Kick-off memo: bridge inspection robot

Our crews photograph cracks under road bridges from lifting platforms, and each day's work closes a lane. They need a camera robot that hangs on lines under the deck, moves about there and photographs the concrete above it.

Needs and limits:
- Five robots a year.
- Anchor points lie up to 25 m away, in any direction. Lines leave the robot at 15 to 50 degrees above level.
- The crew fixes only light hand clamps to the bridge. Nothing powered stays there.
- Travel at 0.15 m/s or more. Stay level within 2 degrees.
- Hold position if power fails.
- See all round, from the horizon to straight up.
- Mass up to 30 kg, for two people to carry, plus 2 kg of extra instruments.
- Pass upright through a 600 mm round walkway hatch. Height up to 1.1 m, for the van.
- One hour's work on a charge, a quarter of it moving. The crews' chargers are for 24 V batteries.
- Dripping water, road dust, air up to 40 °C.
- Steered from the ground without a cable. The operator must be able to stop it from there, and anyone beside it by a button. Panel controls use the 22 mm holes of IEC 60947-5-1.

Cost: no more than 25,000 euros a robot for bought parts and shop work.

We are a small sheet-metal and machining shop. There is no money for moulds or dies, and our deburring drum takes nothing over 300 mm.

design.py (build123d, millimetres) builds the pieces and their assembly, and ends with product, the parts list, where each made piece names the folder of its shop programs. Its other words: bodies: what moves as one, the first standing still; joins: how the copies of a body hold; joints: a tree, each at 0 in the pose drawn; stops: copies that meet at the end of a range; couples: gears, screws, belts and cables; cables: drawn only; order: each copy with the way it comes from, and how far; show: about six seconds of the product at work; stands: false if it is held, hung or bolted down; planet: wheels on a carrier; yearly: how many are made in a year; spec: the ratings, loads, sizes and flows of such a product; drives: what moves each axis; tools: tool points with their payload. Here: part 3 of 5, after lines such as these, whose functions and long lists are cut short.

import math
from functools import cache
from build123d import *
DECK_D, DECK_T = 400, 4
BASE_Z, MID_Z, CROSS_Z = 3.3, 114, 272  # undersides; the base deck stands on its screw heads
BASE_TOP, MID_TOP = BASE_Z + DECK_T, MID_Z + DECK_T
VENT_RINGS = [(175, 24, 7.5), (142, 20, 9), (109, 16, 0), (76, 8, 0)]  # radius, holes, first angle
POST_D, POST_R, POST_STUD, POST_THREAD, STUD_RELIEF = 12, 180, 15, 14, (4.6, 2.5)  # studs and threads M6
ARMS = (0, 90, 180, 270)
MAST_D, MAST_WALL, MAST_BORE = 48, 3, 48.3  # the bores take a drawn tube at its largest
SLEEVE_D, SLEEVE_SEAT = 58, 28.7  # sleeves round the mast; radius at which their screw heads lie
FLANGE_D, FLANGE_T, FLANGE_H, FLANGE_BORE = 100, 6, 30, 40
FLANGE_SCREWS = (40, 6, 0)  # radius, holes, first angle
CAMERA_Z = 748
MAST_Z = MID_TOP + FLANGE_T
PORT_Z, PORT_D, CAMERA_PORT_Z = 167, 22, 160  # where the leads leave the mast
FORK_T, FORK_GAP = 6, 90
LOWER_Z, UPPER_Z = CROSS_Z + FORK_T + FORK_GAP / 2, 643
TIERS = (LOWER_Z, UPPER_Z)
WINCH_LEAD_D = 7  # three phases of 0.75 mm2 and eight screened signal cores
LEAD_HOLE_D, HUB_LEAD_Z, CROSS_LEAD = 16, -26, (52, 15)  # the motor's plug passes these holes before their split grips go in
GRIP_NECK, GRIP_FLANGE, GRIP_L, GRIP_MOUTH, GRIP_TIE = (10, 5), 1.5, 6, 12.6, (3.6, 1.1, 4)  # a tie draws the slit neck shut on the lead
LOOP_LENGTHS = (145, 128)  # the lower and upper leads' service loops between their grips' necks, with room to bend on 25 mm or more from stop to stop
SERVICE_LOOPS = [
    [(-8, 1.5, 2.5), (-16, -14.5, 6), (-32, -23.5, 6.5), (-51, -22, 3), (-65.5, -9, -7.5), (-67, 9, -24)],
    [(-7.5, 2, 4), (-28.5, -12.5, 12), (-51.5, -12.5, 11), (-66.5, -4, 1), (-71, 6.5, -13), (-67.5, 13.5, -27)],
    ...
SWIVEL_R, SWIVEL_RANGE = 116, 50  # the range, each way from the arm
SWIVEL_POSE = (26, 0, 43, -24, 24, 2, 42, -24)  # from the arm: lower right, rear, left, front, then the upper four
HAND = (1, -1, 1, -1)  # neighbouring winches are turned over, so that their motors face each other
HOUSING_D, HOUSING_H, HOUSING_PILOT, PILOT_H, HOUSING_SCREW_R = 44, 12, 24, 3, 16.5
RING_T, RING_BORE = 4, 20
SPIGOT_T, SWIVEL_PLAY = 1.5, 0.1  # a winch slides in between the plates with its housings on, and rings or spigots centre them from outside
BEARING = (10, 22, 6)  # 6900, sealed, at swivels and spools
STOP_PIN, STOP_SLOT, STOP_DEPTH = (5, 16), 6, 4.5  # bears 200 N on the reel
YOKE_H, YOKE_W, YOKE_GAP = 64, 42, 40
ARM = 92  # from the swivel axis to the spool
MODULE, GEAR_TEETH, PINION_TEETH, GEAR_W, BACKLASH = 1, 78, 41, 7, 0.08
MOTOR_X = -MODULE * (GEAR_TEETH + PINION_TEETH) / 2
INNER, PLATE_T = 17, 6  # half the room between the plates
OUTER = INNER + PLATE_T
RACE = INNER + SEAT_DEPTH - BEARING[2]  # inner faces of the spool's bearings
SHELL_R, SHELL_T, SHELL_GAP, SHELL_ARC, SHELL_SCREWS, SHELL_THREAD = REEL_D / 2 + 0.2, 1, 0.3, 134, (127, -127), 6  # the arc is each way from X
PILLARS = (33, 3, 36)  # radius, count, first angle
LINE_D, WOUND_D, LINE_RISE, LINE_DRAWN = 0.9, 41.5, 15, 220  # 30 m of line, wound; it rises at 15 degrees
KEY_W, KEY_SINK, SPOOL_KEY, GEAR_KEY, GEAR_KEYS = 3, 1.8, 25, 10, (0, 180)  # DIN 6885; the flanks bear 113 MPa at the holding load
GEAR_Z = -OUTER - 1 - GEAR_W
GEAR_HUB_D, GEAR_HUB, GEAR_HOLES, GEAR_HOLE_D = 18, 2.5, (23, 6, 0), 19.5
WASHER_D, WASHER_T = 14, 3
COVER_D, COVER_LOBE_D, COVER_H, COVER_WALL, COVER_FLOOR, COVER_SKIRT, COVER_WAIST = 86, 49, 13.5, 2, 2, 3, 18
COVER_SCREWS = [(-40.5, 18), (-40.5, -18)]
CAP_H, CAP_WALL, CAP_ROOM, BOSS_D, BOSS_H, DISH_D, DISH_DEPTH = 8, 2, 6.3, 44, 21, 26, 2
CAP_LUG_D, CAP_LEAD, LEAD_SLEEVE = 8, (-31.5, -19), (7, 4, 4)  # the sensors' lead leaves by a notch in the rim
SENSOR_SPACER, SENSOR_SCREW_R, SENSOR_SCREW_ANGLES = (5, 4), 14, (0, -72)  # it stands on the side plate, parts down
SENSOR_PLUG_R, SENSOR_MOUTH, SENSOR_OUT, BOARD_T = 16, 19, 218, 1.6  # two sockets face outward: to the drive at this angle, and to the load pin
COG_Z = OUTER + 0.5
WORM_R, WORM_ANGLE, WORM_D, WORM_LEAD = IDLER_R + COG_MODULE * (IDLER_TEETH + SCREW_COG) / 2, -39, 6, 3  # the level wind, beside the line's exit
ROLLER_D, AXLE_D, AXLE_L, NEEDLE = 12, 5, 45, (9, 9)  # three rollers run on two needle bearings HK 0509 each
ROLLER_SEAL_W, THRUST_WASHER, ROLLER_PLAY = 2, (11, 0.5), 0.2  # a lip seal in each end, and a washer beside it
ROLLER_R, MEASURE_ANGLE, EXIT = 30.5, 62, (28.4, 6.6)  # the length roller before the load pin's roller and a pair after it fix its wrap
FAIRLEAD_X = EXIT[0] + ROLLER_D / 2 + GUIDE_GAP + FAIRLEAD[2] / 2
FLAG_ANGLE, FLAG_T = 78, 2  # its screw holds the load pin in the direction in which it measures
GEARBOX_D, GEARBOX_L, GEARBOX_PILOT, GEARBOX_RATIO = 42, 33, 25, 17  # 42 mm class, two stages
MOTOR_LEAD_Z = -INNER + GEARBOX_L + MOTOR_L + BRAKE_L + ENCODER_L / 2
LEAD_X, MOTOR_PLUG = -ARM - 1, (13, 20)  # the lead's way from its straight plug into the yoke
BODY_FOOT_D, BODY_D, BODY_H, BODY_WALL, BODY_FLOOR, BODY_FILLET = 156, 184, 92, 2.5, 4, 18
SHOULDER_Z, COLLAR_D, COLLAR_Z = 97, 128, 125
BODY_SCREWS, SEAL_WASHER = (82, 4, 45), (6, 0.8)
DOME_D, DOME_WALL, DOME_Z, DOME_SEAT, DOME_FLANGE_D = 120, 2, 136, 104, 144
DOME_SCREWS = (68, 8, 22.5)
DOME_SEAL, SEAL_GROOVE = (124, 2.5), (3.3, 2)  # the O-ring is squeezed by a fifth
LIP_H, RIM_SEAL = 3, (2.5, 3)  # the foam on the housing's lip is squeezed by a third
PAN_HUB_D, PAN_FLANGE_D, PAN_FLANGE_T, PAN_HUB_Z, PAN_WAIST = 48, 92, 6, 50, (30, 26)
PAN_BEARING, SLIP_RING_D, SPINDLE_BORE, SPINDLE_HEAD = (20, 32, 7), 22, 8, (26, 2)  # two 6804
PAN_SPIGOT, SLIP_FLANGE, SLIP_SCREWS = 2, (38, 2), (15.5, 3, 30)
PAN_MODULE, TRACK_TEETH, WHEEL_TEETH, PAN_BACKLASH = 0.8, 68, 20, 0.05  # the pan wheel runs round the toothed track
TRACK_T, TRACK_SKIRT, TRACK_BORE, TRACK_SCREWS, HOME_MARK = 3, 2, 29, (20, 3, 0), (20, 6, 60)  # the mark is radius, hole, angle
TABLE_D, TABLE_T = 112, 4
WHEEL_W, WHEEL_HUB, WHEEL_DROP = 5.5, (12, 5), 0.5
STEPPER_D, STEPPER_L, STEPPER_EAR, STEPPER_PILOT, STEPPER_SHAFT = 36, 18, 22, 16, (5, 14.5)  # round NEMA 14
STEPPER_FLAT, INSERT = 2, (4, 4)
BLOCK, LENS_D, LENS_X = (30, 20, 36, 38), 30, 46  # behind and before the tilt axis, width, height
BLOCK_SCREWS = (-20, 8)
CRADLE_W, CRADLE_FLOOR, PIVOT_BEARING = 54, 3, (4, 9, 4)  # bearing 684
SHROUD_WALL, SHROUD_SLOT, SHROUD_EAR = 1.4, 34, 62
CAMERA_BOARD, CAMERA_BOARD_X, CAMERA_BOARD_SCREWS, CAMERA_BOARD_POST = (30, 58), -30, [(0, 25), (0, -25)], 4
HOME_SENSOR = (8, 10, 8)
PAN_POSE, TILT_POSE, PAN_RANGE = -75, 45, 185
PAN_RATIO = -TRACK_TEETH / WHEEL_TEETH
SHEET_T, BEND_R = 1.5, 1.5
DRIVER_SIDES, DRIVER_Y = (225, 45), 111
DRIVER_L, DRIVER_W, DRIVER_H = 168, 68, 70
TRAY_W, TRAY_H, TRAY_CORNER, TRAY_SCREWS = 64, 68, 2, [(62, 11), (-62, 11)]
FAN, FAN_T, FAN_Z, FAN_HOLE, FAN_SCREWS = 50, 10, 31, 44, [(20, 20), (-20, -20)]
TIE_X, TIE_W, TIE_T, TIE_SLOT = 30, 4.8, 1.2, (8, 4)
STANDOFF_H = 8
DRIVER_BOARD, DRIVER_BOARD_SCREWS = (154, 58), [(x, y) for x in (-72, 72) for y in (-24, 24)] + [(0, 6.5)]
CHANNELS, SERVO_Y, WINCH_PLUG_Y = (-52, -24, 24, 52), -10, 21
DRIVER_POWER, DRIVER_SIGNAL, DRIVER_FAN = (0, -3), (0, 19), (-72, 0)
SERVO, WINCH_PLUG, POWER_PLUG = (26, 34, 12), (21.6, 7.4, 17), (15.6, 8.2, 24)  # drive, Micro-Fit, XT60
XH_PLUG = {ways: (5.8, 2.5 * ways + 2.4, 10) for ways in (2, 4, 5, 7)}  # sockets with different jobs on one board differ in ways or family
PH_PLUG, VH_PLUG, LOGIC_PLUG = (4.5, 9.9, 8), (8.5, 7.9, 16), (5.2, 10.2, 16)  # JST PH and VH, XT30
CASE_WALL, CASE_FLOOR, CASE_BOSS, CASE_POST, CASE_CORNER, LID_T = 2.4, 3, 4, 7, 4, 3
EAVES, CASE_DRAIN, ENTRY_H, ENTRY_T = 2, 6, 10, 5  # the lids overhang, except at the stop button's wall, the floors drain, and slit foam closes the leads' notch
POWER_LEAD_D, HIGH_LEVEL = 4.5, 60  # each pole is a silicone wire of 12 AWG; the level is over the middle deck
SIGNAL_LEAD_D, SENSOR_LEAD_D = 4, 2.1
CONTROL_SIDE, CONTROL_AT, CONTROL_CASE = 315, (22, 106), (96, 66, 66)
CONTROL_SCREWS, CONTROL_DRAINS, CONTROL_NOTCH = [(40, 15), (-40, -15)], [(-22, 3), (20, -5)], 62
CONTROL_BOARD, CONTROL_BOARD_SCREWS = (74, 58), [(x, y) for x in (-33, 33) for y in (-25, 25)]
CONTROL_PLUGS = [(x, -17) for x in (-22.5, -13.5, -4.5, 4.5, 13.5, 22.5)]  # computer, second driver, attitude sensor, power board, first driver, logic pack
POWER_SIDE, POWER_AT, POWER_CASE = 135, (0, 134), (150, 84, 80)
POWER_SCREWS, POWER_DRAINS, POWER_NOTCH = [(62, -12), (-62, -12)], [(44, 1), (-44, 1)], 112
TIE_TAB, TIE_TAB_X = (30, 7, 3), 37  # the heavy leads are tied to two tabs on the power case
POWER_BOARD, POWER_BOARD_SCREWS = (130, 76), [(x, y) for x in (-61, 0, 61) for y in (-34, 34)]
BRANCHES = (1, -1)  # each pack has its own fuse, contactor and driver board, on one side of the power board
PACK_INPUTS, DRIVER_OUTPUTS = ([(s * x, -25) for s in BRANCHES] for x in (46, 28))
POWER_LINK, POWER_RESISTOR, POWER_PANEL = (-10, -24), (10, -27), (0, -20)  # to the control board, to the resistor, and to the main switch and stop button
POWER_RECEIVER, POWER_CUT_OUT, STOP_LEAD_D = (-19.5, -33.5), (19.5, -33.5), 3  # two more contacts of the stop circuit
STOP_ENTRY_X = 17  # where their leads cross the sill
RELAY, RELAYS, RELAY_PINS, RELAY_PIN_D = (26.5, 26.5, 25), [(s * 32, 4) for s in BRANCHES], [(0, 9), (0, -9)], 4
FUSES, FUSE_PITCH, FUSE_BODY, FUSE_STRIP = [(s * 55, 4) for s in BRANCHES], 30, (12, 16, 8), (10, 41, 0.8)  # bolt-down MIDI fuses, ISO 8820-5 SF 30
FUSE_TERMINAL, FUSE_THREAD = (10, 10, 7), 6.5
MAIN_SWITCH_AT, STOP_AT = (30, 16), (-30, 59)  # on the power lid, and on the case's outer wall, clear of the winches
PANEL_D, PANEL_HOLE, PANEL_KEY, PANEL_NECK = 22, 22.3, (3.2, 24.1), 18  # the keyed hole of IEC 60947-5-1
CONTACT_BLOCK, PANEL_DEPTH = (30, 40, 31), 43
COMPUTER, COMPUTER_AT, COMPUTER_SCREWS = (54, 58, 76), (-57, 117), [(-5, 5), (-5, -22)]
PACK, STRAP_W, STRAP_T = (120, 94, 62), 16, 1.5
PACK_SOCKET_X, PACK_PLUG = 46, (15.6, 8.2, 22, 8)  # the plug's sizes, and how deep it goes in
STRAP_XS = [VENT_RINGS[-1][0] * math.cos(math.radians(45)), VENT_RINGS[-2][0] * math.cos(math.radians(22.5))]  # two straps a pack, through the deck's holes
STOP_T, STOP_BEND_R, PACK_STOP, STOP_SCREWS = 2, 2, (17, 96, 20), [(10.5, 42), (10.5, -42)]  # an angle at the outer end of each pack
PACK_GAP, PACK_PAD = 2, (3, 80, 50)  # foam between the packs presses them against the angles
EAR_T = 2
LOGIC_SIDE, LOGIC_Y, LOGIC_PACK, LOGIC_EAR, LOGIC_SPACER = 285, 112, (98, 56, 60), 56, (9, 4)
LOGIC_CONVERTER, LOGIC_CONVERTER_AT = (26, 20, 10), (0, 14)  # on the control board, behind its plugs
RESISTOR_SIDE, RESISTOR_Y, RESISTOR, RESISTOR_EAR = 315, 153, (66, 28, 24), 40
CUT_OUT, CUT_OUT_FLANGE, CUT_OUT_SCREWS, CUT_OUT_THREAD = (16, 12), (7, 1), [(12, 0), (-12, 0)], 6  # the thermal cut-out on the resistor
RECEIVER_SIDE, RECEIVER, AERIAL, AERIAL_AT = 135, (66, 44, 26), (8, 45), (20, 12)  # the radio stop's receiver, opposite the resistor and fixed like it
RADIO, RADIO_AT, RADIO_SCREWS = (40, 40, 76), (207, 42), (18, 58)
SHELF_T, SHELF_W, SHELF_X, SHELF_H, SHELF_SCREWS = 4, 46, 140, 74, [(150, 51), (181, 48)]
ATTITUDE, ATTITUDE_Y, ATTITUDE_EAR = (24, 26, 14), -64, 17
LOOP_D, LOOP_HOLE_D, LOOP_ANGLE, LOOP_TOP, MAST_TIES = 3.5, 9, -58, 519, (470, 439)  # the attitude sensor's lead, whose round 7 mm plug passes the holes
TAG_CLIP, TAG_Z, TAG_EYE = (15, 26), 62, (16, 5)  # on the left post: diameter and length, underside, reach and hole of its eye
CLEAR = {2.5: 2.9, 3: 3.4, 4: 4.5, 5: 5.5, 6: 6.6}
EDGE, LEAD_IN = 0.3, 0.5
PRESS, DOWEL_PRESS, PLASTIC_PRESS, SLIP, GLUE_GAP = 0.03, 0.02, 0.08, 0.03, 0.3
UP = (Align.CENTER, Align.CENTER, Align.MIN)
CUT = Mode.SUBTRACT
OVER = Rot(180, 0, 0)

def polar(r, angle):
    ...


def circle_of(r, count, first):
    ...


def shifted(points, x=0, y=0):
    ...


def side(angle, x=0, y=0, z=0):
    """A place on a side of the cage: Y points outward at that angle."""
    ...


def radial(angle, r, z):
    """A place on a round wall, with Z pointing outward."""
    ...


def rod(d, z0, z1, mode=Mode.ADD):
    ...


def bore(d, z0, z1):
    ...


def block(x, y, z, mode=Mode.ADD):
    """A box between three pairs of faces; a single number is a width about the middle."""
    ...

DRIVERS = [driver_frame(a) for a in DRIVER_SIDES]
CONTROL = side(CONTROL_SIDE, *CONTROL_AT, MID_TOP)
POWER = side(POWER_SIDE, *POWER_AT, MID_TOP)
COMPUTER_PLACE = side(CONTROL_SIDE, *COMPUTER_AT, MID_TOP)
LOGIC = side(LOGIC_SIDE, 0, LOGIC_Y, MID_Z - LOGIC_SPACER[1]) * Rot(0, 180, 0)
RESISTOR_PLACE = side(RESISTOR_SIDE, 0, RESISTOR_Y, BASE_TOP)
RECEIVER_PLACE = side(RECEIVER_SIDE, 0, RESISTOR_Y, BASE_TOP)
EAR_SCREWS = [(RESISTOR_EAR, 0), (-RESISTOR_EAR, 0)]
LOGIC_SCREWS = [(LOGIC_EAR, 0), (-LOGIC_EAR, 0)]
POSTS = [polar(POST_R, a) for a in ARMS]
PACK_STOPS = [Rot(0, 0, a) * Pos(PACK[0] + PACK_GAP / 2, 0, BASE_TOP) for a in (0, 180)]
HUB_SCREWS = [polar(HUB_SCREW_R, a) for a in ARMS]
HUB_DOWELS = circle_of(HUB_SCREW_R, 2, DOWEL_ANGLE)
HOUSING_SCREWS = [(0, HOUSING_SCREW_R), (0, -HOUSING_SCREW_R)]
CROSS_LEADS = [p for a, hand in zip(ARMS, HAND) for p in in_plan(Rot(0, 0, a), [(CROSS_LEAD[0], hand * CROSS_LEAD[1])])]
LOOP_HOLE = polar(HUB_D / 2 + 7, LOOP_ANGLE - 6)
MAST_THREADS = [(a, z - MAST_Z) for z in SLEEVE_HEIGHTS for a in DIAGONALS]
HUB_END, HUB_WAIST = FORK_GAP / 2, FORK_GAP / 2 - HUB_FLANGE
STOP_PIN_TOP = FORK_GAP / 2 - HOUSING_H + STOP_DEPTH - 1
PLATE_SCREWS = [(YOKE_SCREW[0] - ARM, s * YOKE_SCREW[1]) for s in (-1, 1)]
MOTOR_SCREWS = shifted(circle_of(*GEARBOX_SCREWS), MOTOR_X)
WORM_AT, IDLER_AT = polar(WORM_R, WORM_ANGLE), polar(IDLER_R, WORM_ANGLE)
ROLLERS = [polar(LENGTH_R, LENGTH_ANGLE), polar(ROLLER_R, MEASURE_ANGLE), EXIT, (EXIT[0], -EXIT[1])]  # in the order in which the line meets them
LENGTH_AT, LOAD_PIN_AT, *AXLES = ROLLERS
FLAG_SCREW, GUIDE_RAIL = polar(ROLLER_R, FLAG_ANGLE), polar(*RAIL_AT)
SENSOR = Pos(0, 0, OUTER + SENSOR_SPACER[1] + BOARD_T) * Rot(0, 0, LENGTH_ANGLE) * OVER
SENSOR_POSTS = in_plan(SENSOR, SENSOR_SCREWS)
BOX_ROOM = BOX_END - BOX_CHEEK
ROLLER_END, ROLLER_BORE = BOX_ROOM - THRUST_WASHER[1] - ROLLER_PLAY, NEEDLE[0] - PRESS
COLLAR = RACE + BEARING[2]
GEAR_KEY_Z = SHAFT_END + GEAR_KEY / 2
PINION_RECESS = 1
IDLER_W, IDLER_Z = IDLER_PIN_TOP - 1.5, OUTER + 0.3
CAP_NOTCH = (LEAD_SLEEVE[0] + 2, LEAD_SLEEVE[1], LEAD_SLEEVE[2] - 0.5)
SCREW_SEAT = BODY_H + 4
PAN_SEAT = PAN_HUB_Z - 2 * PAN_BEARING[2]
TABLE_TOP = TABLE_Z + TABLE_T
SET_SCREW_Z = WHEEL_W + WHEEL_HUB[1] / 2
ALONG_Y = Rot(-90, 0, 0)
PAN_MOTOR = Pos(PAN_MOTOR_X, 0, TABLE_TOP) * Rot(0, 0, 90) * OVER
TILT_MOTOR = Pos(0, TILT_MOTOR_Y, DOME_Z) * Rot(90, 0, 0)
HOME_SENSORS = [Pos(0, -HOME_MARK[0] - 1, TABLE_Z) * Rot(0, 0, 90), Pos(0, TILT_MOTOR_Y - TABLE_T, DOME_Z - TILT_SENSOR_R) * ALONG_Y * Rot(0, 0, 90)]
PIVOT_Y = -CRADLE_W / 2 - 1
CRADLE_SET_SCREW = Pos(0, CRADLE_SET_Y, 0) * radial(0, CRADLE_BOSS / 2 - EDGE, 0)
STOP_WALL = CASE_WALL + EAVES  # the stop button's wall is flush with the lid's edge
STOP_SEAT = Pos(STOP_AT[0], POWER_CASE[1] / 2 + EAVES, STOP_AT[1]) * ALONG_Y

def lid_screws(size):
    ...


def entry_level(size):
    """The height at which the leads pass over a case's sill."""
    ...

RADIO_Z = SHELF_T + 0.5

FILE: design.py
@cache
def make_dome():
    outer, inner = DOME_D / 2, DOME_D / 2 - DOME_WALL
    with BuildPart() as dome:
        with BuildSketch(Plane.XZ):
            with BuildLine():
                Polyline((inner, DOME_Z), (inner, DOME_SEAT - DOME_WALL), (DOME_FLANGE_D / 2, DOME_SEAT - DOME_WALL), (DOME_FLANGE_D / 2, DOME_SEAT), (outer, DOME_SEAT), (outer, DOME_Z))
                CenterArc((0, DOME_Z), outer, 0, 90)
                Line((0, DOME_Z + outer), (0, DOME_Z + inner))
                CenterArc((0, DOME_Z), inner, 0, 90)
            make_face()
        revolve(axis=Axis.Z)
        with Locations(*circle_of(*DOME_SCREWS)):
            bore(3.2, DOME_SEAT - DOME_WALL, DOME_SEAT)
    return dome.part


@cache
def make_slip_ring():
    with BuildPart() as ring:
        rod(SLIP_RING_D - 0.2, -PAN_SPIGOT, PAN_SEAT - 6.2)
        rod(SLIP_FLANGE[0], -PAN_SPIGOT - SLIP_FLANGE[1], -PAN_SPIGOT)
        with Locations(*circle_of(*SLIP_SCREWS)):
            bore(CLEAR[3], -PAN_SPIGOT - SLIP_FLANGE[1], -PAN_SPIGOT)
    return ring.part


@cache
def make_stepper():
    with BuildPart() as stepper:
        rod(STEPPER_D, -STEPPER_L, 0)
        with BuildSketch():
            SlotCenterToCenter(2 * STEPPER_EAR, 7)
            with Locations((STEPPER_EAR, 0), (-STEPPER_EAR, 0)):
                Circle(1.6, mode=CUT)
        extrude(amount=-2)
        rod(STEPPER_PILOT, 0, 1.5)
        bore(STEPPER_SHAFT[0] + 0.1, 3 - STEPPER_L, 1.5)
    return stepper.part


@cache
def make_stepper_shaft():
    with BuildPart() as shaft:
        rod(STEPPER_SHAFT[0] - 0.01, 3.2 - STEPPER_L, STEPPER_SHAFT[1])
        block((STEPPER_FLAT, STEPPER_SHAFT[0]), STEPPER_SHAFT[0], (4, STEPPER_SHAFT[1]), CUT)
    return shaft.part


@cache
def make_camera_block():
    back, front, width, height = BLOCK
    with BuildPart() as camera:
        block((-back, front), width, height)
        chamfer(camera.edges().filter_by(Axis.X), 2)
        with Locations(Rot(0, 90, 0)):
            rod(LENS_D, front, LENS_X)
            bore(LENS_D - 6, LENS_X - 2, LENS_X)
        with Locations(*[(x, 0) for x in BLOCK_SCREWS]):
            bore(3, -height / 2, 5 - height / 2)
    return camera.part


@cache
def make_box(size, edge=0.5):
    """Plugs, modules and other bought boxes, standing on z = 0."""
    with BuildPart() as box:
        Box(*size, align=UP)
        chamfer(box.edges().group_by(Axis.Z)[-1], edge)
    return box.part


@cache
def make_home_sensor():
    """Its two ears lie on the platform."""
    with BuildPart() as sensor:
        Box(*HOME_SENSOR, align=UP)
        block(HOME_SENSOR[0] - 2, HOME_SENSOR[1] + 6, (TABLE_T, TABLE_T + 2))
    return sensor.part


@cache
def make_eared_box(size, ear, hole):
    """A bought case with two fixing ears."""
    with BuildPart() as box:
        Box(*size, align=UP)
        fillet(box.edges().filter_by(Axis.X).group_by(Axis.Z)[-1], 3)
        with BuildSketch():
            RectangleRounded(2 * (ear + hole + 1), min(size[1], 28), 3)
            with Locations((ear, 0), (-ear, 0)):
                Circle(hole / 2, mode=CUT)
        extrude(amount=EAR_T)
    return box.part


@cache
def make_brake_resistor():
    with BuildPart() as resistor:
        add(make_eared_box(RESISTOR, RESISTOR_EAR, CLEAR[4]))
        with Locations(*CUT_OUT_SCREWS):
            bore(3, RESISTOR[2] - CUT_OUT_THREAD, RESISTOR[2])
    return resistor.part


@cache
def make_cut_out():
    with BuildPart() as switch:
        with BuildSketch():
            SlotArc(Edge.make_line(*CUT_OUT_SCREWS), CUT_OUT_FLANGE[0])
            with Locations(*CUT_OUT_SCREWS):
                Circle(CLEAR[3] / 2, mode=CUT)
        extrude(amount=CUT_OUT_FLANGE[1])
        rod(CUT_OUT[0], 0, CUT_OUT[1])
        chamfer(switch.edges().group_by(Axis.Z)[-1], 1)
    return switch.part


@cache
def make_stop_receiver():
    with BuildPart() as receiver:
        add(make_eared_box(RECEIVER, RESISTOR_EAR, CLEAR[4]))
        with Locations(AERIAL_AT):
            rod(AERIAL[0], RECEIVER[2], RECEIVER[2] + AERIAL[1])
        fillet(receiver.edges().group_by(Axis.Z)[-1], 3)
    return receiver.part


FUSE_ENDS = [(0, -FUSE_PITCH / 2), (0, FUSE_PITCH / 2)]


@cache
def make_main_fuse():
    """Its strip lies on the terminals at z = 0."""
    with BuildPart() as fuse:
        with BuildSketch():
            RectangleRounded(*FUSE_STRIP[:2], 2)
            with Locations(*FUSE_ENDS):
                Circle(CLEAR[5] / 2, mode=CUT)
        extrude(amount=FUSE_STRIP[2])
        Box(*FUSE_BODY)
    return fuse.part


@cache
def make_fuse_terminal():
    with BuildPart() as terminal:
        add(make_box(FUSE_TERMINAL, EDGE))
        bore(5, FUSE_TERMINAL[2] - FUSE_THREAD, FUSE_TERMINAL[2])
    return terminal.part


@cache
def make_plug(size):
    """A keyed board socket with its plug in it."""
    with BuildPart() as plug:  # only the socket is soldered, and the plug pulls out
        Box(size[0], size[1], size[2] / 2, align=UP)
        Box(size[0] - 1, size[1] - 1, size[2], align=UP)
        with Locations(*[(x * size[0] / 2, size[1] / 2) for x in (-1, 1)]):
            block(3, 3, (0, size[2]), CUT)
    return plug.part


@cache
def make_fan():
    with BuildPart() as fan:
        with BuildSketch():
            RectangleRounded(FAN, FAN, 4)
            Circle(FAN / 2 - 1.5, mode=CUT)
            Circle(FAN / 4)
            with PolarLocations(FAN / 3 + 1, 7):
                Rectangle(15, 11)
            with Locations(*circle_of(math.hypot(*FAN_SCREWS[0]), 4, 45)):
                Circle(1.7, mode=CUT)
        extrude(amount=FAN_T)
    return fan.part


@cache
def make_band(width, height, wide, thick):
    """A strap or tie round a box, standing on the middle of its inside."""
    with BuildPart() as band:
        with BuildSketch(Plane.YZ):
            with Locations((0, height / 2)):
                RectangleRounded(width + 2 * thick, height + 2 * thick, thick)
                Rectangle(width, height, mode=CUT)
        extrude(amount=wide / 2, both=True)
    return band.part


LOOP_R = (MAST_D + LOOP_D) / 2


@cache
def make_mast_tie():
    """Round the mast and the lead that lies on it at +X."""
    with BuildPart() as tie:
        with BuildSketch():
            for more, mode in ((TIE_T, Mode.ADD), (0, CUT)):
                mast, lead = MAST_D / 2 + more, LOOP_D / 2 + more
                touch = math.degrees(math.acos((mast - lead) / LOOP_R))
                on_mast, on_lead = ([polar(r, s * touch) for s in (1, -1)] for r in (mast, lead))
                on_lead = shifted(on_lead, LOOP_R)
                with BuildLine():
                    ThreePointArc(on_mast[0], (-mast, 0), on_mast[1])
                    Line(on_mast[1], on_lead[1])
                    ThreePointArc(on_lead[1], (LOOP_R + lead, 0), on_lead[0])
                    Line(on_lead[0], on_mast[0])
                make_face(mode=mode)
        extrude(amount=TIE_W / 2, both=True)
    return tie.part


PACK_SOCKET = Pos(PACK_SOCKET_X, PACK[1] / 2 - PACK_PLUG[3], PACK[2] / 2) * ALONG_Y


@cache
def make_motor_pack():
    with BuildPart() as pack:
        Box(*PACK, align=UP)
        fillet(pack.edges().filter_by(Axis.Z), 4)
        with Locations(PACK_SOCKET):
            block(PACK_PLUG[0] - PRESS, PACK_PLUG[1] - PRESS, (0, PACK_PLUG[3]), CUT)
    return pack.part


@cache
def make_computer():
    length, width, height = COMPUTER
    with BuildPart() as computer:
        Box(*COMPUTER, align=UP)
        fillet(computer.edges().filter_by(Axis.Z), 3)
        with Locations(*[(x, width / 2) for x in range(-18, 19, 9)]):
            block(4, 8, (8, height - 14), CUT)
        with Locations(*COMPUTER_SCREWS):
            bore(4, 0, 8)
    return computer.part


@cache
def make_radio():
    with BuildPart() as radio:
        Box(*RADIO, align=UP)
        fillet(radio.edges(), 4)
        with Locations(*[radial(0, RADIO[0] / 2, z) for z in RADIO_SCREWS]):
            bore(4, -8, 0)
    return radio.part


@cache
def make_panel_switch(knob, high):
    """The head of a 22 mm panel device, with its key against turning; the panel's face is z = 0."""
    with BuildPart() as switch:
        rod(PANEL_D, -PANEL_NECK, 0)
        block(PANEL_KEY[0] - 0.4, (0, PANEL_KEY[1] - PANEL_HOLE / 2 - 0.3), (0.5 - LID_T, 0))
        rod(PANEL_D + 7, 0, 3)
        rod(12, 3, high - 6)
        rod(knob, high - 6, high)
        fillet(switch.edges().group_by(Axis.Z)[-1], 3)
    return switch.part


@cache
def make_contact_block():
    """Latches on the neck of a head, behind the panel."""
    with BuildPart() as contacts:
        block(*CONTACT_BLOCK[:2], (-PANEL_DEPTH, CONTACT_BLOCK[2] - PANEL_DEPTH))
        chamfer(contacts.edges().filter_by(Axis.Z), 2)
        bore(PANEL_D - PRESS, -PANEL_NECK, 0)
    return contacts.part


# ================================================================ where the copies stand
UNITS = [(z, angle, hand) for z in TIERS for angle, hand in zip(ARMS, HAND)]
ARM_FRAMES = [Rot(0, 0, angle) * Pos(0, 0, z) for z, angle, _ in UNITS]
SWIVEL_FRAMES = [arm * Pos(SWIVEL_R, 0) * Rot(0, 0, pose) for arm, pose in zip(ARM_FRAMES, SWIVEL_POSE)]
WINCHES = [swivel * Pos(ARM, 0) * Rot(-90 * hand, 0, 0) for swivel, (_, _, hand) in zip(SWIVEL_FRAMES, UNITS)]
HOUSINGS = [arm * turn * Pos(SWIVEL_R, 0, -FORK_GAP / 2) for arm in ARM_FRAMES for turn in (Rot(), OVER)]  # lower and upper of each winch
HUB_FACES = [Pos(0, 0, z) * turn * Pos(0, 0, FORK_GAP / 2 + FORK_T) for z in TIERS for turn in (OVER, Rot())]
FLANGES = [Pos(0, 0, MID_TOP), Pos(0, 0, CAMERA_Z) * OVER]
CAMERA = Pos(0, 0, CAMERA_Z)
PAN = CAMERA * Rot(0, 0, PAN_POSE)
TILT = PAN * Pos(0, 0, DOME_Z) * Rot(0, -TILT_POSE, 0)
YOKE = Pos(-ARM, 0)
MOTOR = Pos(MOTOR_X, 0, -INNER)
MESH = Rot(0, 0, 180 / PINION_TEETH)
COG_LINE = Rot(0, 0, WORM_ANGLE)
CAP = Pos(0, 0, OUTER)
PAN_SHAFT = PAN * PAN_MOTOR * Rot(0, 0, 180 / WHEEL_TEETH + PAN_POSE * PAN_RATIO)
WHEEL = PAN_SHAFT * Pos(0, 0, TABLE_T + WHEEL_DROP)
DRIVER_TOP, CASE_TOP = STANDOFF_H + BOARD_T, CASE_FLOOR + CASE_POST + BOARD_T
FAN_PLACE = Pos(-DRIVER_L / 2, 0, FAN_Z) * Rot(0, -90, 0)
PACKS = [Pos(-(PACK[0] + PACK_GAP) / 2, 0, BASE_TOP), Pos((PACK[0] + PACK_GAP) / 2, 0, BASE_TOP + PACK[2]) * Rot(0, 180, 0)]
SHELF = Pos(0, 0, BASE_TOP)
RADIO_PLACE = SHELF * Pos(*RADIO_AT, RADIO_Z)

ATTITUDE_PLACE = Pos(0, ATTITUDE_Y, LOWER_Z + FORK_GAP / 2 + FORK_T)
MAIN_SWITCH, STOP_BUTTON = (24, 16), (30, 22)  # knob, height
PANEL = POWER * Pos(0, 0, POWER_CASE[2] + LID_T)
TAG_PLACE = Pos(-POST_R, 0, TAG_Z)
CUT_OUT_PLACE = RESISTOR_PLACE * Pos(0, 0, RESISTOR[2])
FUSE_BOLTS = [p for fuse in FUSES for p in shifted(FUSE_ENDS, *fuse)]
WINCH_GRIPS = [winch * Pos(LEAD_X, 0, OUTER) for winch in WINCHES]
FRAME_GRIPS = [Pos(*p, CROSS_Z) * OVER for p in CROSS_LEADS] + [radial(a, SLEEVE_D / 2, UPPER_Z + HUB_LEAD_Z) for a in ARMS]


def on(points, z=0, turn=Rot()):
    return [Pos(x, y, z) * turn for x, y in points]


def within(frames, *places):
    return [frame * place for frame in frames for place in places or [Pos()]]


def in_winches(*places):
    return within(WINCHES, *places)


def both_ends(points, z):
    """At each end of the rollers that stand at these points, facing outward."""
    return within(in_winches(*on(points)), Pos(0, 0, z), OVER * Pos(0, 0, z))


PLACES = {
    "Base deck": [Pos(0, 0, BASE_Z)],
    "Middle deck": [Pos(0, 0, MID_Z)],
    "Top cross": [Pos(0, 0, CROSS_Z)],
    "Fork plate": [Pos(0, 0, z) for z in (LOWER_Z + FORK_GAP / 2, UPPER_Z - FORK_GAP / 2 - FORK_T, UPPER_Z + FORK_GAP / 2)],
    "Short post": on(POSTS, BASE_TOP),
    "Long post": on(POSTS, MID_TOP),
    "Base screw": on(POSTS, BASE_Z, OVER),
    "Cross screw": on(POSTS, CROSS_Z + FORK_T),
    "Mast": [Pos(0, 0, MAST_Z)],
    "Mast flange": FLANGES,
    "Foot screw": on(circle_of(*FLANGE_SCREWS), MAST_Z),
    "Foot nut": on(circle_of(*FLANGE_SCREWS), MID_Z, OVER),
    "Tier hub": [Pos(0, 0, z) for z in TIERS],
    "Sleeve screw": [radial(a, SLEEVE_SEAT, MAST_Z + z) for a, z in MAST_THREADS],
    "Hub screw": within(HUB_FACES, *on(HUB_SCREWS)),
    "Hub dowel": within([Pos(0, 0, z) for z in TIERS], *on(HUB_DOWELS, -HUB_END - FORK_T), *on(HUB_DOWELS, HUB_END + FORK_T, OVER)),
    "Swivel housing": HOUSINGS,
    "Swivel bearing outer": within(HOUSINGS, Pos(0, 0, HOUSING_H - BEARING[2])),
    "Swivel bearing inner": within(HOUSINGS, Pos(0, 0, HOUSING_H - BEARING[2])),
    "Swivel spigot": within(HOUSINGS[:8], Pos(0, 0, -FORK_T)),
    "Swivel ring": within(HOUSINGS[8:], Pos(0, 0, -FORK_T)),
    "Housing screw": within(HOUSINGS[:8], *on(HOUSING_SCREWS, -FORK_T - SPIGOT_T, OVER)),
    "Ring screw": within(HOUSINGS[8:], *on(HOUSING_SCREWS, -FORK_T - RING_T, OVER)),
    "Yoke": in_winches(YOKE),
    "Window edging": in_winches(YOKE),
    "Swivel pin": within(SWIVEL_FRAMES, OVER * Pos(0, 0, YOKE_H / 2), Pos(0, 0, YOKE_H / 2)),
    "Stop pin": in_winches(YOKE * ALONG_Y * Pos(-HOUSING_SCREW_R, 0, STOP_PIN_TOP - STOP_PIN[1])),
    "Drive plate": in_winches(Pos(0, 0, -OUTER)),
    "Side plate": in_winches(Pos(0, 0, INNER)),
    "Plate screw": in_winches(*on(PLATE_SCREWS, -OUTER, OVER), *on(PLATE_SCREWS, OUTER)),
    "Reel shell": in_winches(),
    "Shell screw": in_winches(*[radial(a, SHELL_R + SHELL_T, INNER + PLATE_T / 2) for a in SHELL_SCREWS]),
    "Reel pillar": in_winches(*on(circle_of(*PILLARS))),
    "Pillar screw": in_winches(*on(circle_of(*PILLARS), -OUTER, OVER)),
    "Spool": in_winches(),
    "Wound line": in_winches(),
    "Spool shaft": in_winches(),
    "Spool key": in_winches(Pos(BEARING[0] / 2 - KEY_SINK, 0)),
    "Gear key": in_winches(*[Rot(0, 0, a) * Pos(BEARING[0] / 2 - KEY_SINK, 0, GEAR_KEY_Z) for a in GEAR_KEYS]),
    "Spool bearing outer": in_winches(Pos(0, 0, -COLLAR), Pos(0, 0, RACE)),
    "Spool bearing inner": in_winches(Pos(0, 0, -COLLAR), Pos(0, 0, RACE)),
    "Spool gear": in_winches(Pos(0, 0, GEAR_Z)),
    "Pinion": in_winches(Pos(MOTOR_X, 0, GEAR_Z) * MESH),
    "End washer": in_winches(Pos(0, 0, GEAR_Z - GEAR_HUB) * OVER, Pos(MOTOR_X, 0, GEAR_Z + PINION_RECESS) * OVER),
    "End screw": in_winches(Pos(0, 0, GEAR_Z - GEAR_HUB - WASHER_T) * OVER, Pos(MOTOR_X, 0, GEAR_Z + PINION_RECESS - WASHER_T) * OVER),
    "Gearbox": in_winches(MOTOR),
    "Gearbox shaft": in_winches(MOTOR * MESH),
    "Motor stator": in_winches(MOTOR),
    "Motor rotor": in_winches(MOTOR),
    "Motor brake": in_winches(MOTOR),
    "Motor encoder": in_winches(MOTOR),
    "Motor plug": in_winches(Pos(LEAD_X, 0, MOTOR_LEAD_Z)),
    "Gearbox screw": in_winches(*on(MOTOR_SCREWS, -OUTER, OVER)),
    "Gear cover": in_winches(Pos(0, 0, -OUTER)),
    "Hub plug": in_winches(Pos(0, 0, -OUTER - COVER_H) * OVER),
    "Cover screw": in_winches(*on(COVER_SCREWS, -OUTER - COVER_H, OVER)),
    "Level-wind screw": in_winches(Pos(*WORM_AT)),
    "Level-wind nut": in_winches(Pos(*WORM_AT)),
    "Line guide": in_winches(),
    "Guide rail": in_winches(Pos(*GUIDE_RAIL)),
    "Guide bush": in_winches(Pos(*GUIDE_RAIL)),
    "Bush": in_winches(Pos(*WORM_AT, -INNER) * OVER, Pos(*WORM_AT, INNER)),
    "Spool cog": in_winches(Pos(0, 0, COG_Z) * COG_LINE),
    "Screw cog": in_winches(Pos(*WORM_AT, COG_Z) * COG_LINE),
    "Idler": in_winches(Pos(*IDLER_AT, IDLER_Z) * COG_LINE),
    "Idler pin": in_winches(Pos(*IDLER_AT, OUTER)),
    "Roller box": in_winches(),
    "Fairlead": in_winches(Pos(FAIRLEAD_X, 0)),
    "Length roller": in_winches(Pos(*LENGTH_AT)),
    "Length axle": in_winches(Pos(*LENGTH_AT, -OUTER)),
    "Length bearing outer": both_ends([LENGTH_AT], INNER),
    "Length bearing inner": both_ends([LENGTH_AT], INNER),
    "Line roller": in_winches(*on(ROLLERS[1:])),
    "Roller bearing": both_ends(ROLLERS[1:], ROLLER_END - EDGE - ROLLER_SEAL_W - NEEDLE[1]),
    "Roller seal": both_ends(ROLLERS[1:], ROLLER_END - EDGE - ROLLER_SEAL_W),
    "Thrust washer": both_ends(ROLLERS[1:], BOX_ROOM - THRUST_WASHER[1]),
    "Load pin": in_winches(Pos(*LOAD_PIN_AT, OUTER)),
    "Flag screw": in_winches(Pos(*FLAG_SCREW, OUTER + FLAG_T)),
    "Roller axle": in_winches(*on(AXLES, OUTER - AXLE_L)),
    "Encoder magnet": in_winches(Pos(*LENGTH_AT, AXLE_L - OUTER)),
    "Reel cap": in_winches(CAP),
    "Lead sleeve": in_winches(CAP * Pos(*CAP_LEAD)),
    "Cap screw": in_winches(*on(circle_of(*PILLARS), OUTER + CAP_H)),
    "Sensor spacer": in_winches(*on(SENSOR_POSTS, OUTER)),
    "Sensor board": in_winches(SENSOR),
    "Sensor screw": in_winches(*on(SENSOR_POSTS, SENSOR.position.Z)),
    "Camera housing": [CAMERA],
    "Camera screw": on(circle_of(*FLANGE_SCREWS), CAMERA_Z - FLANGE_T, OVER),
    "Dome ring": [CAMERA],
    "Rim seal": [CAMERA * Pos(0, 0, (BODY_H + LIP_H + SHOULDER_Z - RIM_SEAL[1]) / 2)],
    "Seal washer": on(circle_of(*BODY_SCREWS), CAMERA_Z + SCREW_SEAT),
    "Dome ring screw": on(circle_of(*BODY_SCREWS), CAMERA_Z + SCREW_SEAT + SEAL_WASHER[1]),
    "Dome": [CAMERA],
    "Dome seal": [CAMERA * Pos(0, 0, DOME_SEAT + SEAL_GROOVE[1] / 2)],
    "Dome screw": on(circle_of(*DOME_SCREWS), CAMERA_Z + DOME_SEAT - DOME_WALL, OVER),
    "Pan hub": [CAMERA],
    "Pan bearing outer": within([CAMERA], Pos(0, 0, PAN_SEAT), Pos(0, 0, PAN_SEAT + PAN_BEARING[2])),
    "Pan bearing inner": within([CAMERA], Pos(0, 0, PAN_SEAT), Pos(0, 0, PAN_SEAT + PAN_BEARING[2])),
    "Pan track": [CAMERA * Pos(0, 0, PAN_HUB_Z)],
    "Track screw": on(circle_of(*TRACK_SCREWS), CAMERA_Z + PAN_HUB_Z + TRACK_T),
    "Slip ring stator": [CAMERA],
    "Slip ring rotor": [CAMERA],
    "Slip ring screw": on(circle_of(*SLIP_SCREWS), CAMERA_Z - PAN_SPIGOT - SLIP_FLANGE[1], OVER),
    "Pan spindle": [CAMERA],
    "Pan platform": [PAN],
    "Home sensor": within([PAN], *HOME_SENSORS),
    "Stepper": within([PAN], PAN_MOTOR, TILT_MOTOR),
    "Stepper shaft": [PAN_SHAFT, PAN * TILT_MOTOR * Rot(0, 0, TILT_POSE)],
    "Stepper insert": within([PAN * PAN_MOTOR, PAN * TILT_MOTOR], *on([(STEPPER_EAR, 0), (-STEPPER_EAR, 0)], 0, OVER)),
    "Stepper screw": within([PAN * PAN_MOTOR, PAN * TILT_MOTOR], *on([(STEPPER_EAR, 0), (-STEPPER_EAR, 0)], -2, OVER)),
    "Pan wheel": [WHEEL],
    "Wheel set screw": [WHEEL * radial(0, STEPPER_FLAT + 4, SET_SCREW_Z)],
    "Camera cradle": [TILT],
    "Cradle insert": [TILT * CRADLE_SET_SCREW],
    "Cradle set screw": [TILT * CRADLE_SET_SCREW * Pos(0, 0, EDGE)],
    "Camera block": [TILT],
    "Block screw": within([TILT], *on([(x, 0) for x in BLOCK_SCREWS], -BLOCK[3] / 2 - CRADLE_FLOOR, OVER)),
    "Tilt pin": [TILT * ALONG_Y * Pos(0, 0, -BLOCK[2] / 2 - 1 - 16)],
    "Tilt bearing outer": [TILT * ALONG_Y * Pos(0, 0, PIVOT_Y - 2 - PIVOT_BEARING[2])],
    "Tilt bearing inner": [TILT * ALONG_Y * Pos(0, 0, PIVOT_Y - 2 - PIVOT_BEARING[2])],
    "Camera board": [PAN * Pos(CAMERA_BOARD_X, 0, TABLE_TOP + CAMERA_BOARD_POST)],
    "Camera board screw": within([PAN], *on(shifted(CAMERA_BOARD_SCREWS, CAMERA_BOARD_X), TABLE_TOP + CAMERA_BOARD_POST + BOARD_T)),
    "Shroud": [PAN],
    "Shroud screw": within([PAN], *on([(SHROUD_EAR, 0), (-SHROUD_EAR, 0)], TABLE_TOP + 2.5)),
    "Driver tray": DRIVERS,
    "Tray screw": within(DRIVERS, *on(TRAY_SCREWS, SHEET_T)),
    "Standoff": within(DRIVERS, *on(DRIVER_BOARD_SCREWS)),
    "Driver board": within(DRIVERS, Pos(0, 0, STANDOFF_H)),
    "Driver board screw": within(DRIVERS, *on(DRIVER_BOARD_SCREWS, DRIVER_TOP)),
    "Servo drive": within(DRIVERS, *on([(x, SERVO_Y) for x in CHANNELS], DRIVER_TOP)),
    "Winch plug": within(DRIVERS, *on([(x, WINCH_PLUG_Y) for x in CHANNELS], DRIVER_TOP)),
    "Driver power plug": within(DRIVERS, *on([DRIVER_POWER], DRIVER_TOP)),
    "Driver signal plug": within(DRIVERS, *on([DRIVER_SIGNAL], DRIVER_TOP)),
    "Fan plug": within(DRIVERS, *on([DRIVER_FAN], DRIVER_TOP)),
    "Fan": within(DRIVERS, FAN_PLACE),
    "Fan screw": within(DRIVERS, *[FAN_PLACE * Pos(z, y, FAN_T) for y, z in FAN_SCREWS]),
    "Fan nut": within(DRIVERS, *[FAN_PLACE * Pos(z, y, -SHEET_T) * OVER for y, z in FAN_SCREWS]),
    "Driver hood": DRIVERS,
    "Case tie": within(DRIVERS, *on([(-TIE_X, 0), (TIE_X, 0)], -DECK_T)),
    "Control case": [CONTROL],
    "Control board": [CONTROL * Pos(0, 0, CASE_TOP - BOARD_T)],
    "Computer plug": within([CONTROL], *on(CONTROL_PLUGS[:1], CASE_TOP)),
    "Control plug": within([CONTROL], *on(CONTROL_PLUGS[1::3], CASE_TOP)),
    "Attitude plug": within([CONTROL], *on(CONTROL_PLUGS[2:3], CASE_TOP)),
    "Logic plug": within([CONTROL], *on(CONTROL_PLUGS[5:], CASE_TOP)),
    "Logic converter": [CONTROL * Pos(*LOGIC_CONVERTER_AT, CASE_TOP)],
    "Control entry": [CONTROL],
    "Control lid": [CONTROL * Pos(0, 0, CONTROL_CASE[2])],
    "Power case": [POWER],
    "Power board": [POWER * Pos(0, 0, CASE_TOP - BOARD_T)],
    "Power plug": within([POWER], *on(PACK_INPUTS, CASE_TOP)),
    "Output plug": within([POWER], *on(DRIVER_OUTPUTS, CASE_TOP)),
    "Power signal plug": [CONTROL * Pos(*CONTROL_PLUGS[3], CASE_TOP), POWER * Pos(*POWER_LINK, CASE_TOP)],
    "Resistor plug": [POWER * Pos(*POWER_RESISTOR, CASE_TOP)],
    "Panel plug": [POWER * Pos(*POWER_PANEL, CASE_TOP)],
    "Receiver plug": [POWER * Pos(*POWER_RECEIVER, CASE_TOP) * Rot(0, 0, 90)],
    "Cut-out plug": [POWER * Pos(*POWER_CUT_OUT, CASE_TOP) * Rot(0, 0, 90)],
    "Contactor": within([POWER], *on(RELAYS, CASE_TOP)),
    "Fuse terminal": within([POWER], *on(FUSE_BOLTS, CASE_TOP)),
    "Main fuse": within([POWER], *on(FUSES, CASE_TOP + FUSE_TERMINAL[2])),
    "Fuse screw": within([POWER], *on(FUSE_BOLTS, CASE_TOP + FUSE_TERMINAL[2] + FUSE_STRIP[2])),
    "Power entry": [POWER],
    "Power lid": [POWER * Pos(0, 0, POWER_CASE[2])],
    "Main switch": [PANEL * Pos(*MAIN_SWITCH_AT)],
    "Stop button": [POWER * STOP_SEAT],
    "Panel nut": [PANEL * Pos(*MAIN_SWITCH_AT, -LID_T), POWER * STOP_SEAT * Pos(0, 0, -STOP_WALL)],
    "Contact block": [PANEL * Pos(*MAIN_SWITCH_AT), POWER * STOP_SEAT],
    "Case screw": within([CONTROL], *on(CONTROL_SCREWS, CASE_BOSS)) + within([POWER], *on(POWER_SCREWS, CASE_BOSS)),
    "Case board screw": within([CONTROL], *on(CONTROL_BOARD_SCREWS, CASE_TOP)) + within([POWER], *on(POWER_BOARD_SCREWS, CASE_TOP)),
    "Lid screw": [screw for place, size in ((CONTROL, CONTROL_CASE), (POWER, POWER_CASE)) for screw in within([place], *on(lid_screws(size), size[2] + LID_T))],
    "Computer": [COMPUTER_PLACE],
    "Computer screw": within([COMPUTER_PLACE], *on(COMPUTER_SCREWS, -DECK_T, OVER)),
    "Motor pack": PACKS,
    "Pack plug": within(PACKS, PACK_SOCKET),
    "Pack strap": on([(s * x, 0) for s in (-1, 1) for x in STRAP_XS], BASE_Z),
    "Pack stop": PACK_STOPS,
    "Pack pad": [Pos((PACK_PAD[0] - PACK_GAP) / 2, 0, BASE_TOP + (PACK[2] - PACK_PAD[2]) / 2)],
    "Stop screw": within(PACK_STOPS, *on(STOP_SCREWS, STOP_T)),
    "Logic pack": [LOGIC],
    "Brake resistor": [RESISTOR_PLACE],
    "Pack spacer": within([LOGIC], *on(LOGIC_SCREWS)),
    "Pack screw": within([LOGIC], *on(LOGIC_SCREWS, EAR_T)),
    "Thermal cut-out": [CUT_OUT_PLACE],
    "Cut-out screw": within([CUT_OUT_PLACE], *on(CUT_OUT_SCREWS, CUT_OUT_FLANGE[1])),
    "Stop receiver": [RECEIVER_PLACE],
    "Ear screw": within([RESISTOR_PLACE, RECEIVER_PLACE], *on(EAR_SCREWS, EAR_T)),
    "Radio shelf": [SHELF],
    "Shelf screw": within([SHELF], *on(SHELF_SCREWS, SHELF_T)),
    "Radio": [RADIO_PLACE],
    "Radio screw": within([RADIO_PLACE], *[radial(0, RADIO[0] / 2 + SHELF_T, z) for z in RADIO_SCREWS]),
    "Attitude sensor": [ATTITUDE_PLACE],
    "Attitude screw": within([ATTITUDE_PLACE], *on([(ATTITUDE_EAR, 0), (-ATTITUDE_EAR, 0)], EAR_T)),
    "Lead grip": WINCH_GRIPS + FRAME_GRIPS,
    "Grip tie": within(WINCH_GRIPS + FRAME_GRIPS, Pos(0, 0, GRIP_FLANGE + GRIP_NECK[1] / 2)),
    "Lead bush": [radial(CONTROL_SIDE, MAST_D / 2, CAMERA_PORT_Z)],
    "Small bush": [Pos(*LOOP_HOLE, z + FORK_T) for z in (CROSS_Z, LOWER_Z + FORK_GAP / 2)],
    "Port bush": [radial(a, MAST_D / 2, PORT_Z) for a in DRIVER_SIDES],
    "Deck bush": on([polar(VENT_RINGS[-1][0], a) for a in (90, POWER_SIDE, 180, 270)], MID_TOP),
    "Lead tie": within([POWER], *on([(s * TIE_TAB_X, -(POWER_CASE[1] + TIE_TAB[1]) / 2) for s in BRANCHES], POWER_CASE[2] - ENTRY_H - TIE_TAB[2], Rot(0, 0, 90))),
    "Mast tie": [Pos(0, 0, z) * Rot(0, 0, LOOP_ANGLE) for z in MAST_TIES],
    "Tag clip": [TAG_PLACE],
}


# ================================================================ leads
def spot(place, *point):
    return (place * Pos(*point)).position


def way(place, *vector):
    return spot(place, *vector) - place.position


def spots(place, *points):
    return [spot(place, *p) for p in points]


def laid(body, d, corners):
    """Points and headings of a lead that runs straight between corners and takes each on a little over three diameters, or on the radius that it lists."""
    radii = [(*c, 3.1 * d)[3] for c in corners]
    corners = [Vector(*tuple(c)[:3]) for c in corners]
    legs = [(b - a).normalized() for a, b in zip(corners, corners[1:])]
    through = [(corners[0], legs[0])]
    for corner, radius, before, after in zip(corners[1:], radii[1:], legs, legs[1:]):
        turn = math.radians(before.get_angle(after))
        reach = radius * math.tan(turn / 2)
        crown = corner + (after - before).normalized() * radius * (1 / math.cos(turn / 2) - 1)
        through += [(corner - before * reach, before), *[(crown, (before + after).normalized())] * (turn > 0.8), (corner + after * reach, after)]
    return [[body, point, heading] for point, heading in [*through, (corners[-1], legs[-1])]]


def lead(d, *runs, finish="black rubber"):
    """Runs are (body, corners); between two runs the lead hangs free."""
    return {"d": d, "finish": finish, "through": [point for body, corners in runs for point in laid(body, d, corners)]}


def pair(d, body, corners, apart):
    """A red and a black lead side by side, which start apart along a direction and keep their distance round each corner."""
    corners, offset = [Vector(c) for c in corners], apart * (d / 2 + 0.05)
    legs, offsets = [(b - a).normalized() for a, b in zip(corners, corners[1:])], [offset]
    for before, after in zip(legs, legs[1:]):
        offsets.append(offset - before * offset.dot(before + after) / before.dot(before + after))
        offset = offsets[-1] - after * offsets[-1].dot(after)
    return [lead(d, (body, [c + s * o for c, o in zip(corners, [*offsets, offset])]), finish=finish) for s, finish in ((1, "red rubber"), (-1, "black rubber"))]


LEAD_LEVEL = PORT_Z - MID_TOP  # over the middle deck


def drop(place, plug, level, top):
    """Corners at which a lead turns down into a plug."""
    return spots(place, (*plug, level), (*plug, top))


def hanging(start, between, end, length):
    """Points and headings of a lead's free length between two runs; its first two points go with the run that it leaves."""
    points = [start[1], *between, end[1]]
    step = length / (len(points) - 1)
    loop = Edge.make_spline(points, [start[2], end[2]], parameters=[n * step for n in range(len(points))], scale=False)
    return [[start[0] if n < 3 else end[0], points[n], loop.tangent_at(points[n])] for n in range(1, len(points) - 1)]


def service_loop(k, start, end):
    """The lead's lie between its two grips: it starts to bend in the wide mouth of the winch's grip, and passes the yoke's window."""
    between = spots(ARM_FRAMES[k] * Pos(SWIVEL_R, 0), *[(x, UNITS[k][2] * y, z) for x, y, z in SERVICE_LOOPS[k]])
    return hanging(start, between, end, LOOP_LENGTHS[TIERS.index(UNITS[k][0])])


def winch_lead(k):
    """From the motor's plug through its grip, the yoke and the frame's grip, and down to its channel: the upper ones inside the mast, the lower ones beside it."""
    (z, angle, hand), arm = UNITS[k], ARM_FRAMES[k]
    driver = DRIVERS[angle < 180]
    if z == UPPER_Z:
        down = spots(arm, (SLEEVE_D / 2 + 7, 0, HUB_LEAD_Z), (8, 0, HUB_LEAD_Z)) + spots(driver, (3.7 * hand, 7 - DRIVER_Y, LEAD_LEVEL), (3.7 * hand, 40 - DRIVER_Y, LEAD_LEVEL))
        channel_x = hand * CHANNELS[2]
    else:
        hole = (CROSS_LEAD[0], hand * CROSS_LEAD[1])
        down = spots(arm, (*hole, 1.5 - FORK_GAP / 2), (*hole, PORT_Z - z)) + spots(driver, (22 * hand, -19, LEAD_LEVEL))
        channel_x = hand * CHANNELS[3]
    on_winch = laid(f"winch {k + 1}", WINCH_LEAD_D, spots(WINCHES[k], (LEAD_X, 0, MOTOR_LEAD_Z - MOTOR_PLUG[1]), (LEAD_X, 0, OUTER)))
    on_frame = laid("frame", WINCH_LEAD_D, down + drop(driver, (channel_x, WINCH_PLUG_Y), LEAD_LEVEL, DRIVER_TOP + WINCH_PLUG[2]))
    return {"d": WINCH_LEAD_D, "finish": "black rubber", "through": on_winch + service_loop(k, on_winch[-1], on_frame[0]) + on_frame}


def winch_line(k):
    """From the spool round the rollers and out through the fairlead; a positive radius is taken to the left."""
    # The rest of its length, and the clamp that anchors it on the bridge, are left out
    frame, rise, bend = WINCHES[k], -UNITS[k][2] * LINE_RISE, (ROLLER_D + LINE_D) / 2
    rounds = list(zip(map(Vector, [(0, 0), *ROLLERS]), (-(WOUND_D + LINE_D) / 2, -bend, -bend, bend, -bend)))[:4 + (rise < 0)]
    headings = [math.degrees(math.atan2((b - a).Y, (b - a).X) - math.asin((s - r) / (b - a).length)) for (a, r), (b, s) in zip(rounds, rounds[1:])] + [rise]
    points = [(centre + Vector(polar(r, heading - 90)), heading) for (centre, r), arrives, leaves in zip(rounds, [headings[0], *headings], headings)
              for heading in ((arrives, (arrives + leaves) / 2, leaves) if abs(arrives - leaves) > 10 else (leaves,))]
    points.append((points[-1][0] + Vector(polar(LINE_DRAWN, rise)), rise))
    return {"d": LINE_D, "finish": "white cord", "through": [[f"winch {k + 1}", spot(frame, *p), way(frame, *polar(1, a))] for p, a in points]}


def sensor_leads(k):
    """From the board's two sockets: through the cap's rim to the motor's encoder, and to the load pin."""
    frame, socket, low = WINCHES[k], OUTER + SENSOR_SPACER[1] - 1.6, OUTER + CAP_NOTCH[2] / 2
    outside = (MOTOR_X + GEARBOX_D / 2 - 3.5, CAP_LEAD[1])
    encoder = Vector(MOTOR_X, 0) + (Vector(outside) - Vector(MOTOR_X, 0)).normalized() * (GEARBOX_D / 2 - 2)
    return [lead(SENSOR_LEAD_D, (f"winch {k + 1}", spots(frame, (*polar(SENSOR_MOUTH, SENSOR_OUT), socket), (CAP_LEAD[1] / math.tan(math.radians(SENSOR_OUT)), CAP_LEAD[1], low),
                                                         (*outside, low), (*outside, MOTOR_LEAD_Z), (encoder.X, encoder.Y, MOTOR_LEAD_Z)))),
            lead(1.2, (f"winch {k + 1}", spots(frame, *[(*polar(r, MEASURE_ANGLE), socket) for r in (SENSOR_MOUTH, ROLLER_R - 2)])))]

def power_leads():
    """Each branch: from its pack through the middle deck to the power board, and on to its driver board."""
    power, level, vent = side(POWER_SIDE, z=MID_TOP), entry_level(POWER_CASE), STRAP_XS[0]
    wires = []
    for s, pack, output, plug, driver in zip(BRANCHES, PACK_INPUTS, DRIVER_OUTPUTS, PLACES["Pack plug"][::-1], DRIVERS[::-1]):
        to_pack, to_driver = (drop(POWER, at, level, CASE_TOP + POWER_PLUG[2])[::-1] for at in (pack, output))
        turn = spot(plug, 0, 0, PACK_PLUG[2] + 20)
        to_pack += spots(power, (pack[0], vent, level), (s * vent, vent, 25), (s * vent, vent, -26)) + [(turn.X, turn.Y, MID_TOP - 26)] * (s < 0) + [turn, spot(plug, 0, 0, PACK_PLUG[2])]
        to_driver += spots(power, (output[0], 72, level), (34 * s, 0, HIGH_LEVEL)) + drop(driver, DRIVER_POWER, HIGH_LEVEL, DRIVER_TOP + POWER_PLUG[2])
        wires += [wire for corners in (to_pack, to_driver) for wire in pair(POWER_LEAD_D, "frame", corners, way(POWER, s, 0, 0))]
    return wires


def cage_leads():
    control, power = (side(a, z=MID_TOP) for a in (CONTROL_SIDE, POWER_SIDE))
    low, high, signal_top, rear = entry_level(CONTROL_CASE), entry_level(POWER_CASE), XH_PLUG[4][2], VENT_RINGS[-1][0]
    computer_face = COMPUTER_AT[1] - COMPUTER[1] / 2
    from_control = lambda n, y, top=signal_top: drop(CONTROL, CONTROL_PLUGS[n], low, CASE_TOP + top)[::-1] + [spot(control, CONTROL_AT[0] + CONTROL_PLUGS[n][0], y, low)]
    to_power = lambda plug, y, top=signal_top: [spot(power, plug[0], y, high)] + drop(POWER, plug, high, CASE_TOP + top)
    to_stop = lambda plug, s, top: (spots(power, (4 * s, rear + 3, 20), (s * STOP_ENTRY_X, rear - 3, high))
                                    + spots(POWER, (s * STOP_ENTRY_X, plug[1] + 9, high), (*plug, CASE_TOP + top + 8), (*plug, CASE_TOP + top)))
    to_driver = lambda n, x: [spot(DRIVERS[n], x, 0, HIGH_LEVEL)] + drop(DRIVERS[n], DRIVER_SIGNAL, HIGH_LEVEL, DRIVER_TOP + signal_top)
    on_mast, sensor_top = polar(LOOP_R, LOOP_ANGLE), ATTITUDE_PLACE.position.Z + ATTITUDE[2]
    runs = [
        (3, from_control(0, 62) + spots(control, (-40, 62, low), (-40, computer_face, low))),
        (SIGNAL_LEAD_D, from_control(1, 50) + spots(control, (-35, 44, HIGH_LEVEL), (-35, 9, HIGH_LEVEL)) + to_driver(1, 9)),
        (SIGNAL_LEAD_D, from_control(3, 54) + spots(control, (39, 25, 34), (39, -35, 34)) + to_power(POWER_LINK, 56)),
        (SIGNAL_LEAD_D, from_control(4, 9) + to_driver(0, -9)),
        (SIGNAL_LEAD_D, from_control(5, 52, LOGIC_PLUG[2]) + spots(side(LOGIC_SIDE), (20, 71, MID_TOP + 20), (20, 71, 88), (20, LOGIC_Y - LOGIC_PACK[1] / 2, 88))),
        # The main switch has slack enough to lift the lid and pull its plug.
        *[(3, spots(POWER, (x + s * CONTACT_BLOCK[0] / 2, y + 12, 50), (62 * s, y + 12, 50), (62 * s, -10, 50)) + drop(POWER, (1.6 * s, POWER_PANEL[1] - 3 * s), 50, CASE_TOP + signal_top))
          for s, (x, y) in zip(BRANCHES, (MAIN_SWITCH_AT, (STOP_AT[0], MAIN_SWITCH_AT[1])))],
        (SIGNAL_LEAD_D, spots(RESISTOR_PLACE, (-RESISTOR[0] / 2, 0, 16), (-70, 0, 16)) + [(212, -26, 62, 45), (202, 20, 96, 36), (140, 34, 100, 20)] + spots(power, (0, rear, -18), (0, rear, 20))
         + to_power(POWER_RESISTOR, 70, VH_PLUG[2])),
        (STOP_LEAD_D, spots(CUT_OUT_PLACE, (-CUT_OUT[0] / 2, 0, 8), (-62, 0, 8)) + [(204, -24, 70, 36), (196, 24, 90, 30), (140, 41, 104, 20), spot(power, 4, rear + 3, -14)]
         + to_stop(POWER_CUT_OUT, 1, signal_top)),
        (STOP_LEAD_D, spots(RECEIVER_PLACE, (-4, -RECEIVER[1] / 2, 14), (-4, -RECEIVER[1], 14)) + [spot(power, -4, rear + 3, -24)] + to_stop(POWER_RECEIVER, -1, PH_PLUG[2])),
        (3, spots(COMPUTER_PLACE, (-COMPUTER[0] / 2, 14, 36), (-COMPUTER[0] / 2 - 16, 14, 36)) + [(216, -22, 132, 32)] + drop(RADIO_PLACE, (0, 0), RADIO[2] + 24, RADIO[2])),
        (5, [(0, 0, CAMERA_Z - PAN_SPIGOT - SLIP_FLANGE[1]), (0, 0, CAMERA_PORT_Z), *spots(side(CONTROL_SIDE, z=CAMERA_PORT_Z), (0, 54), (-60, 54), (-60, computer_face))]),
        (LOOP_D, [(-6, ATTITUDE_Y, sensor_top), (-6, ATTITUDE_Y, sensor_top + 10), (-36, -52, 420), (-24, -42, LOOP_TOP + 2), (-7, -35, LOOP_TOP), (*on_mast, 480), (*on_mast, 410),
                  (*LOOP_HOLE, 384), (*LOOP_HOLE, MID_TOP + low), *from_control(2, 66, PH_PLUG[2])[::-1]]),
    ]
    fans = [wire for driver in DRIVERS for wire in pair(1.2, "frame", spots(driver, (-DRIVER_L / 2, 0, FAN_Z + 8)) + drop(driver, DRIVER_FAN, FAN_Z + 8, DRIVER_TOP + signal_top), way(driver, 0, 1, 0))]
    return [lead(d, ("frame", corners)) for d, corners in runs] + fans
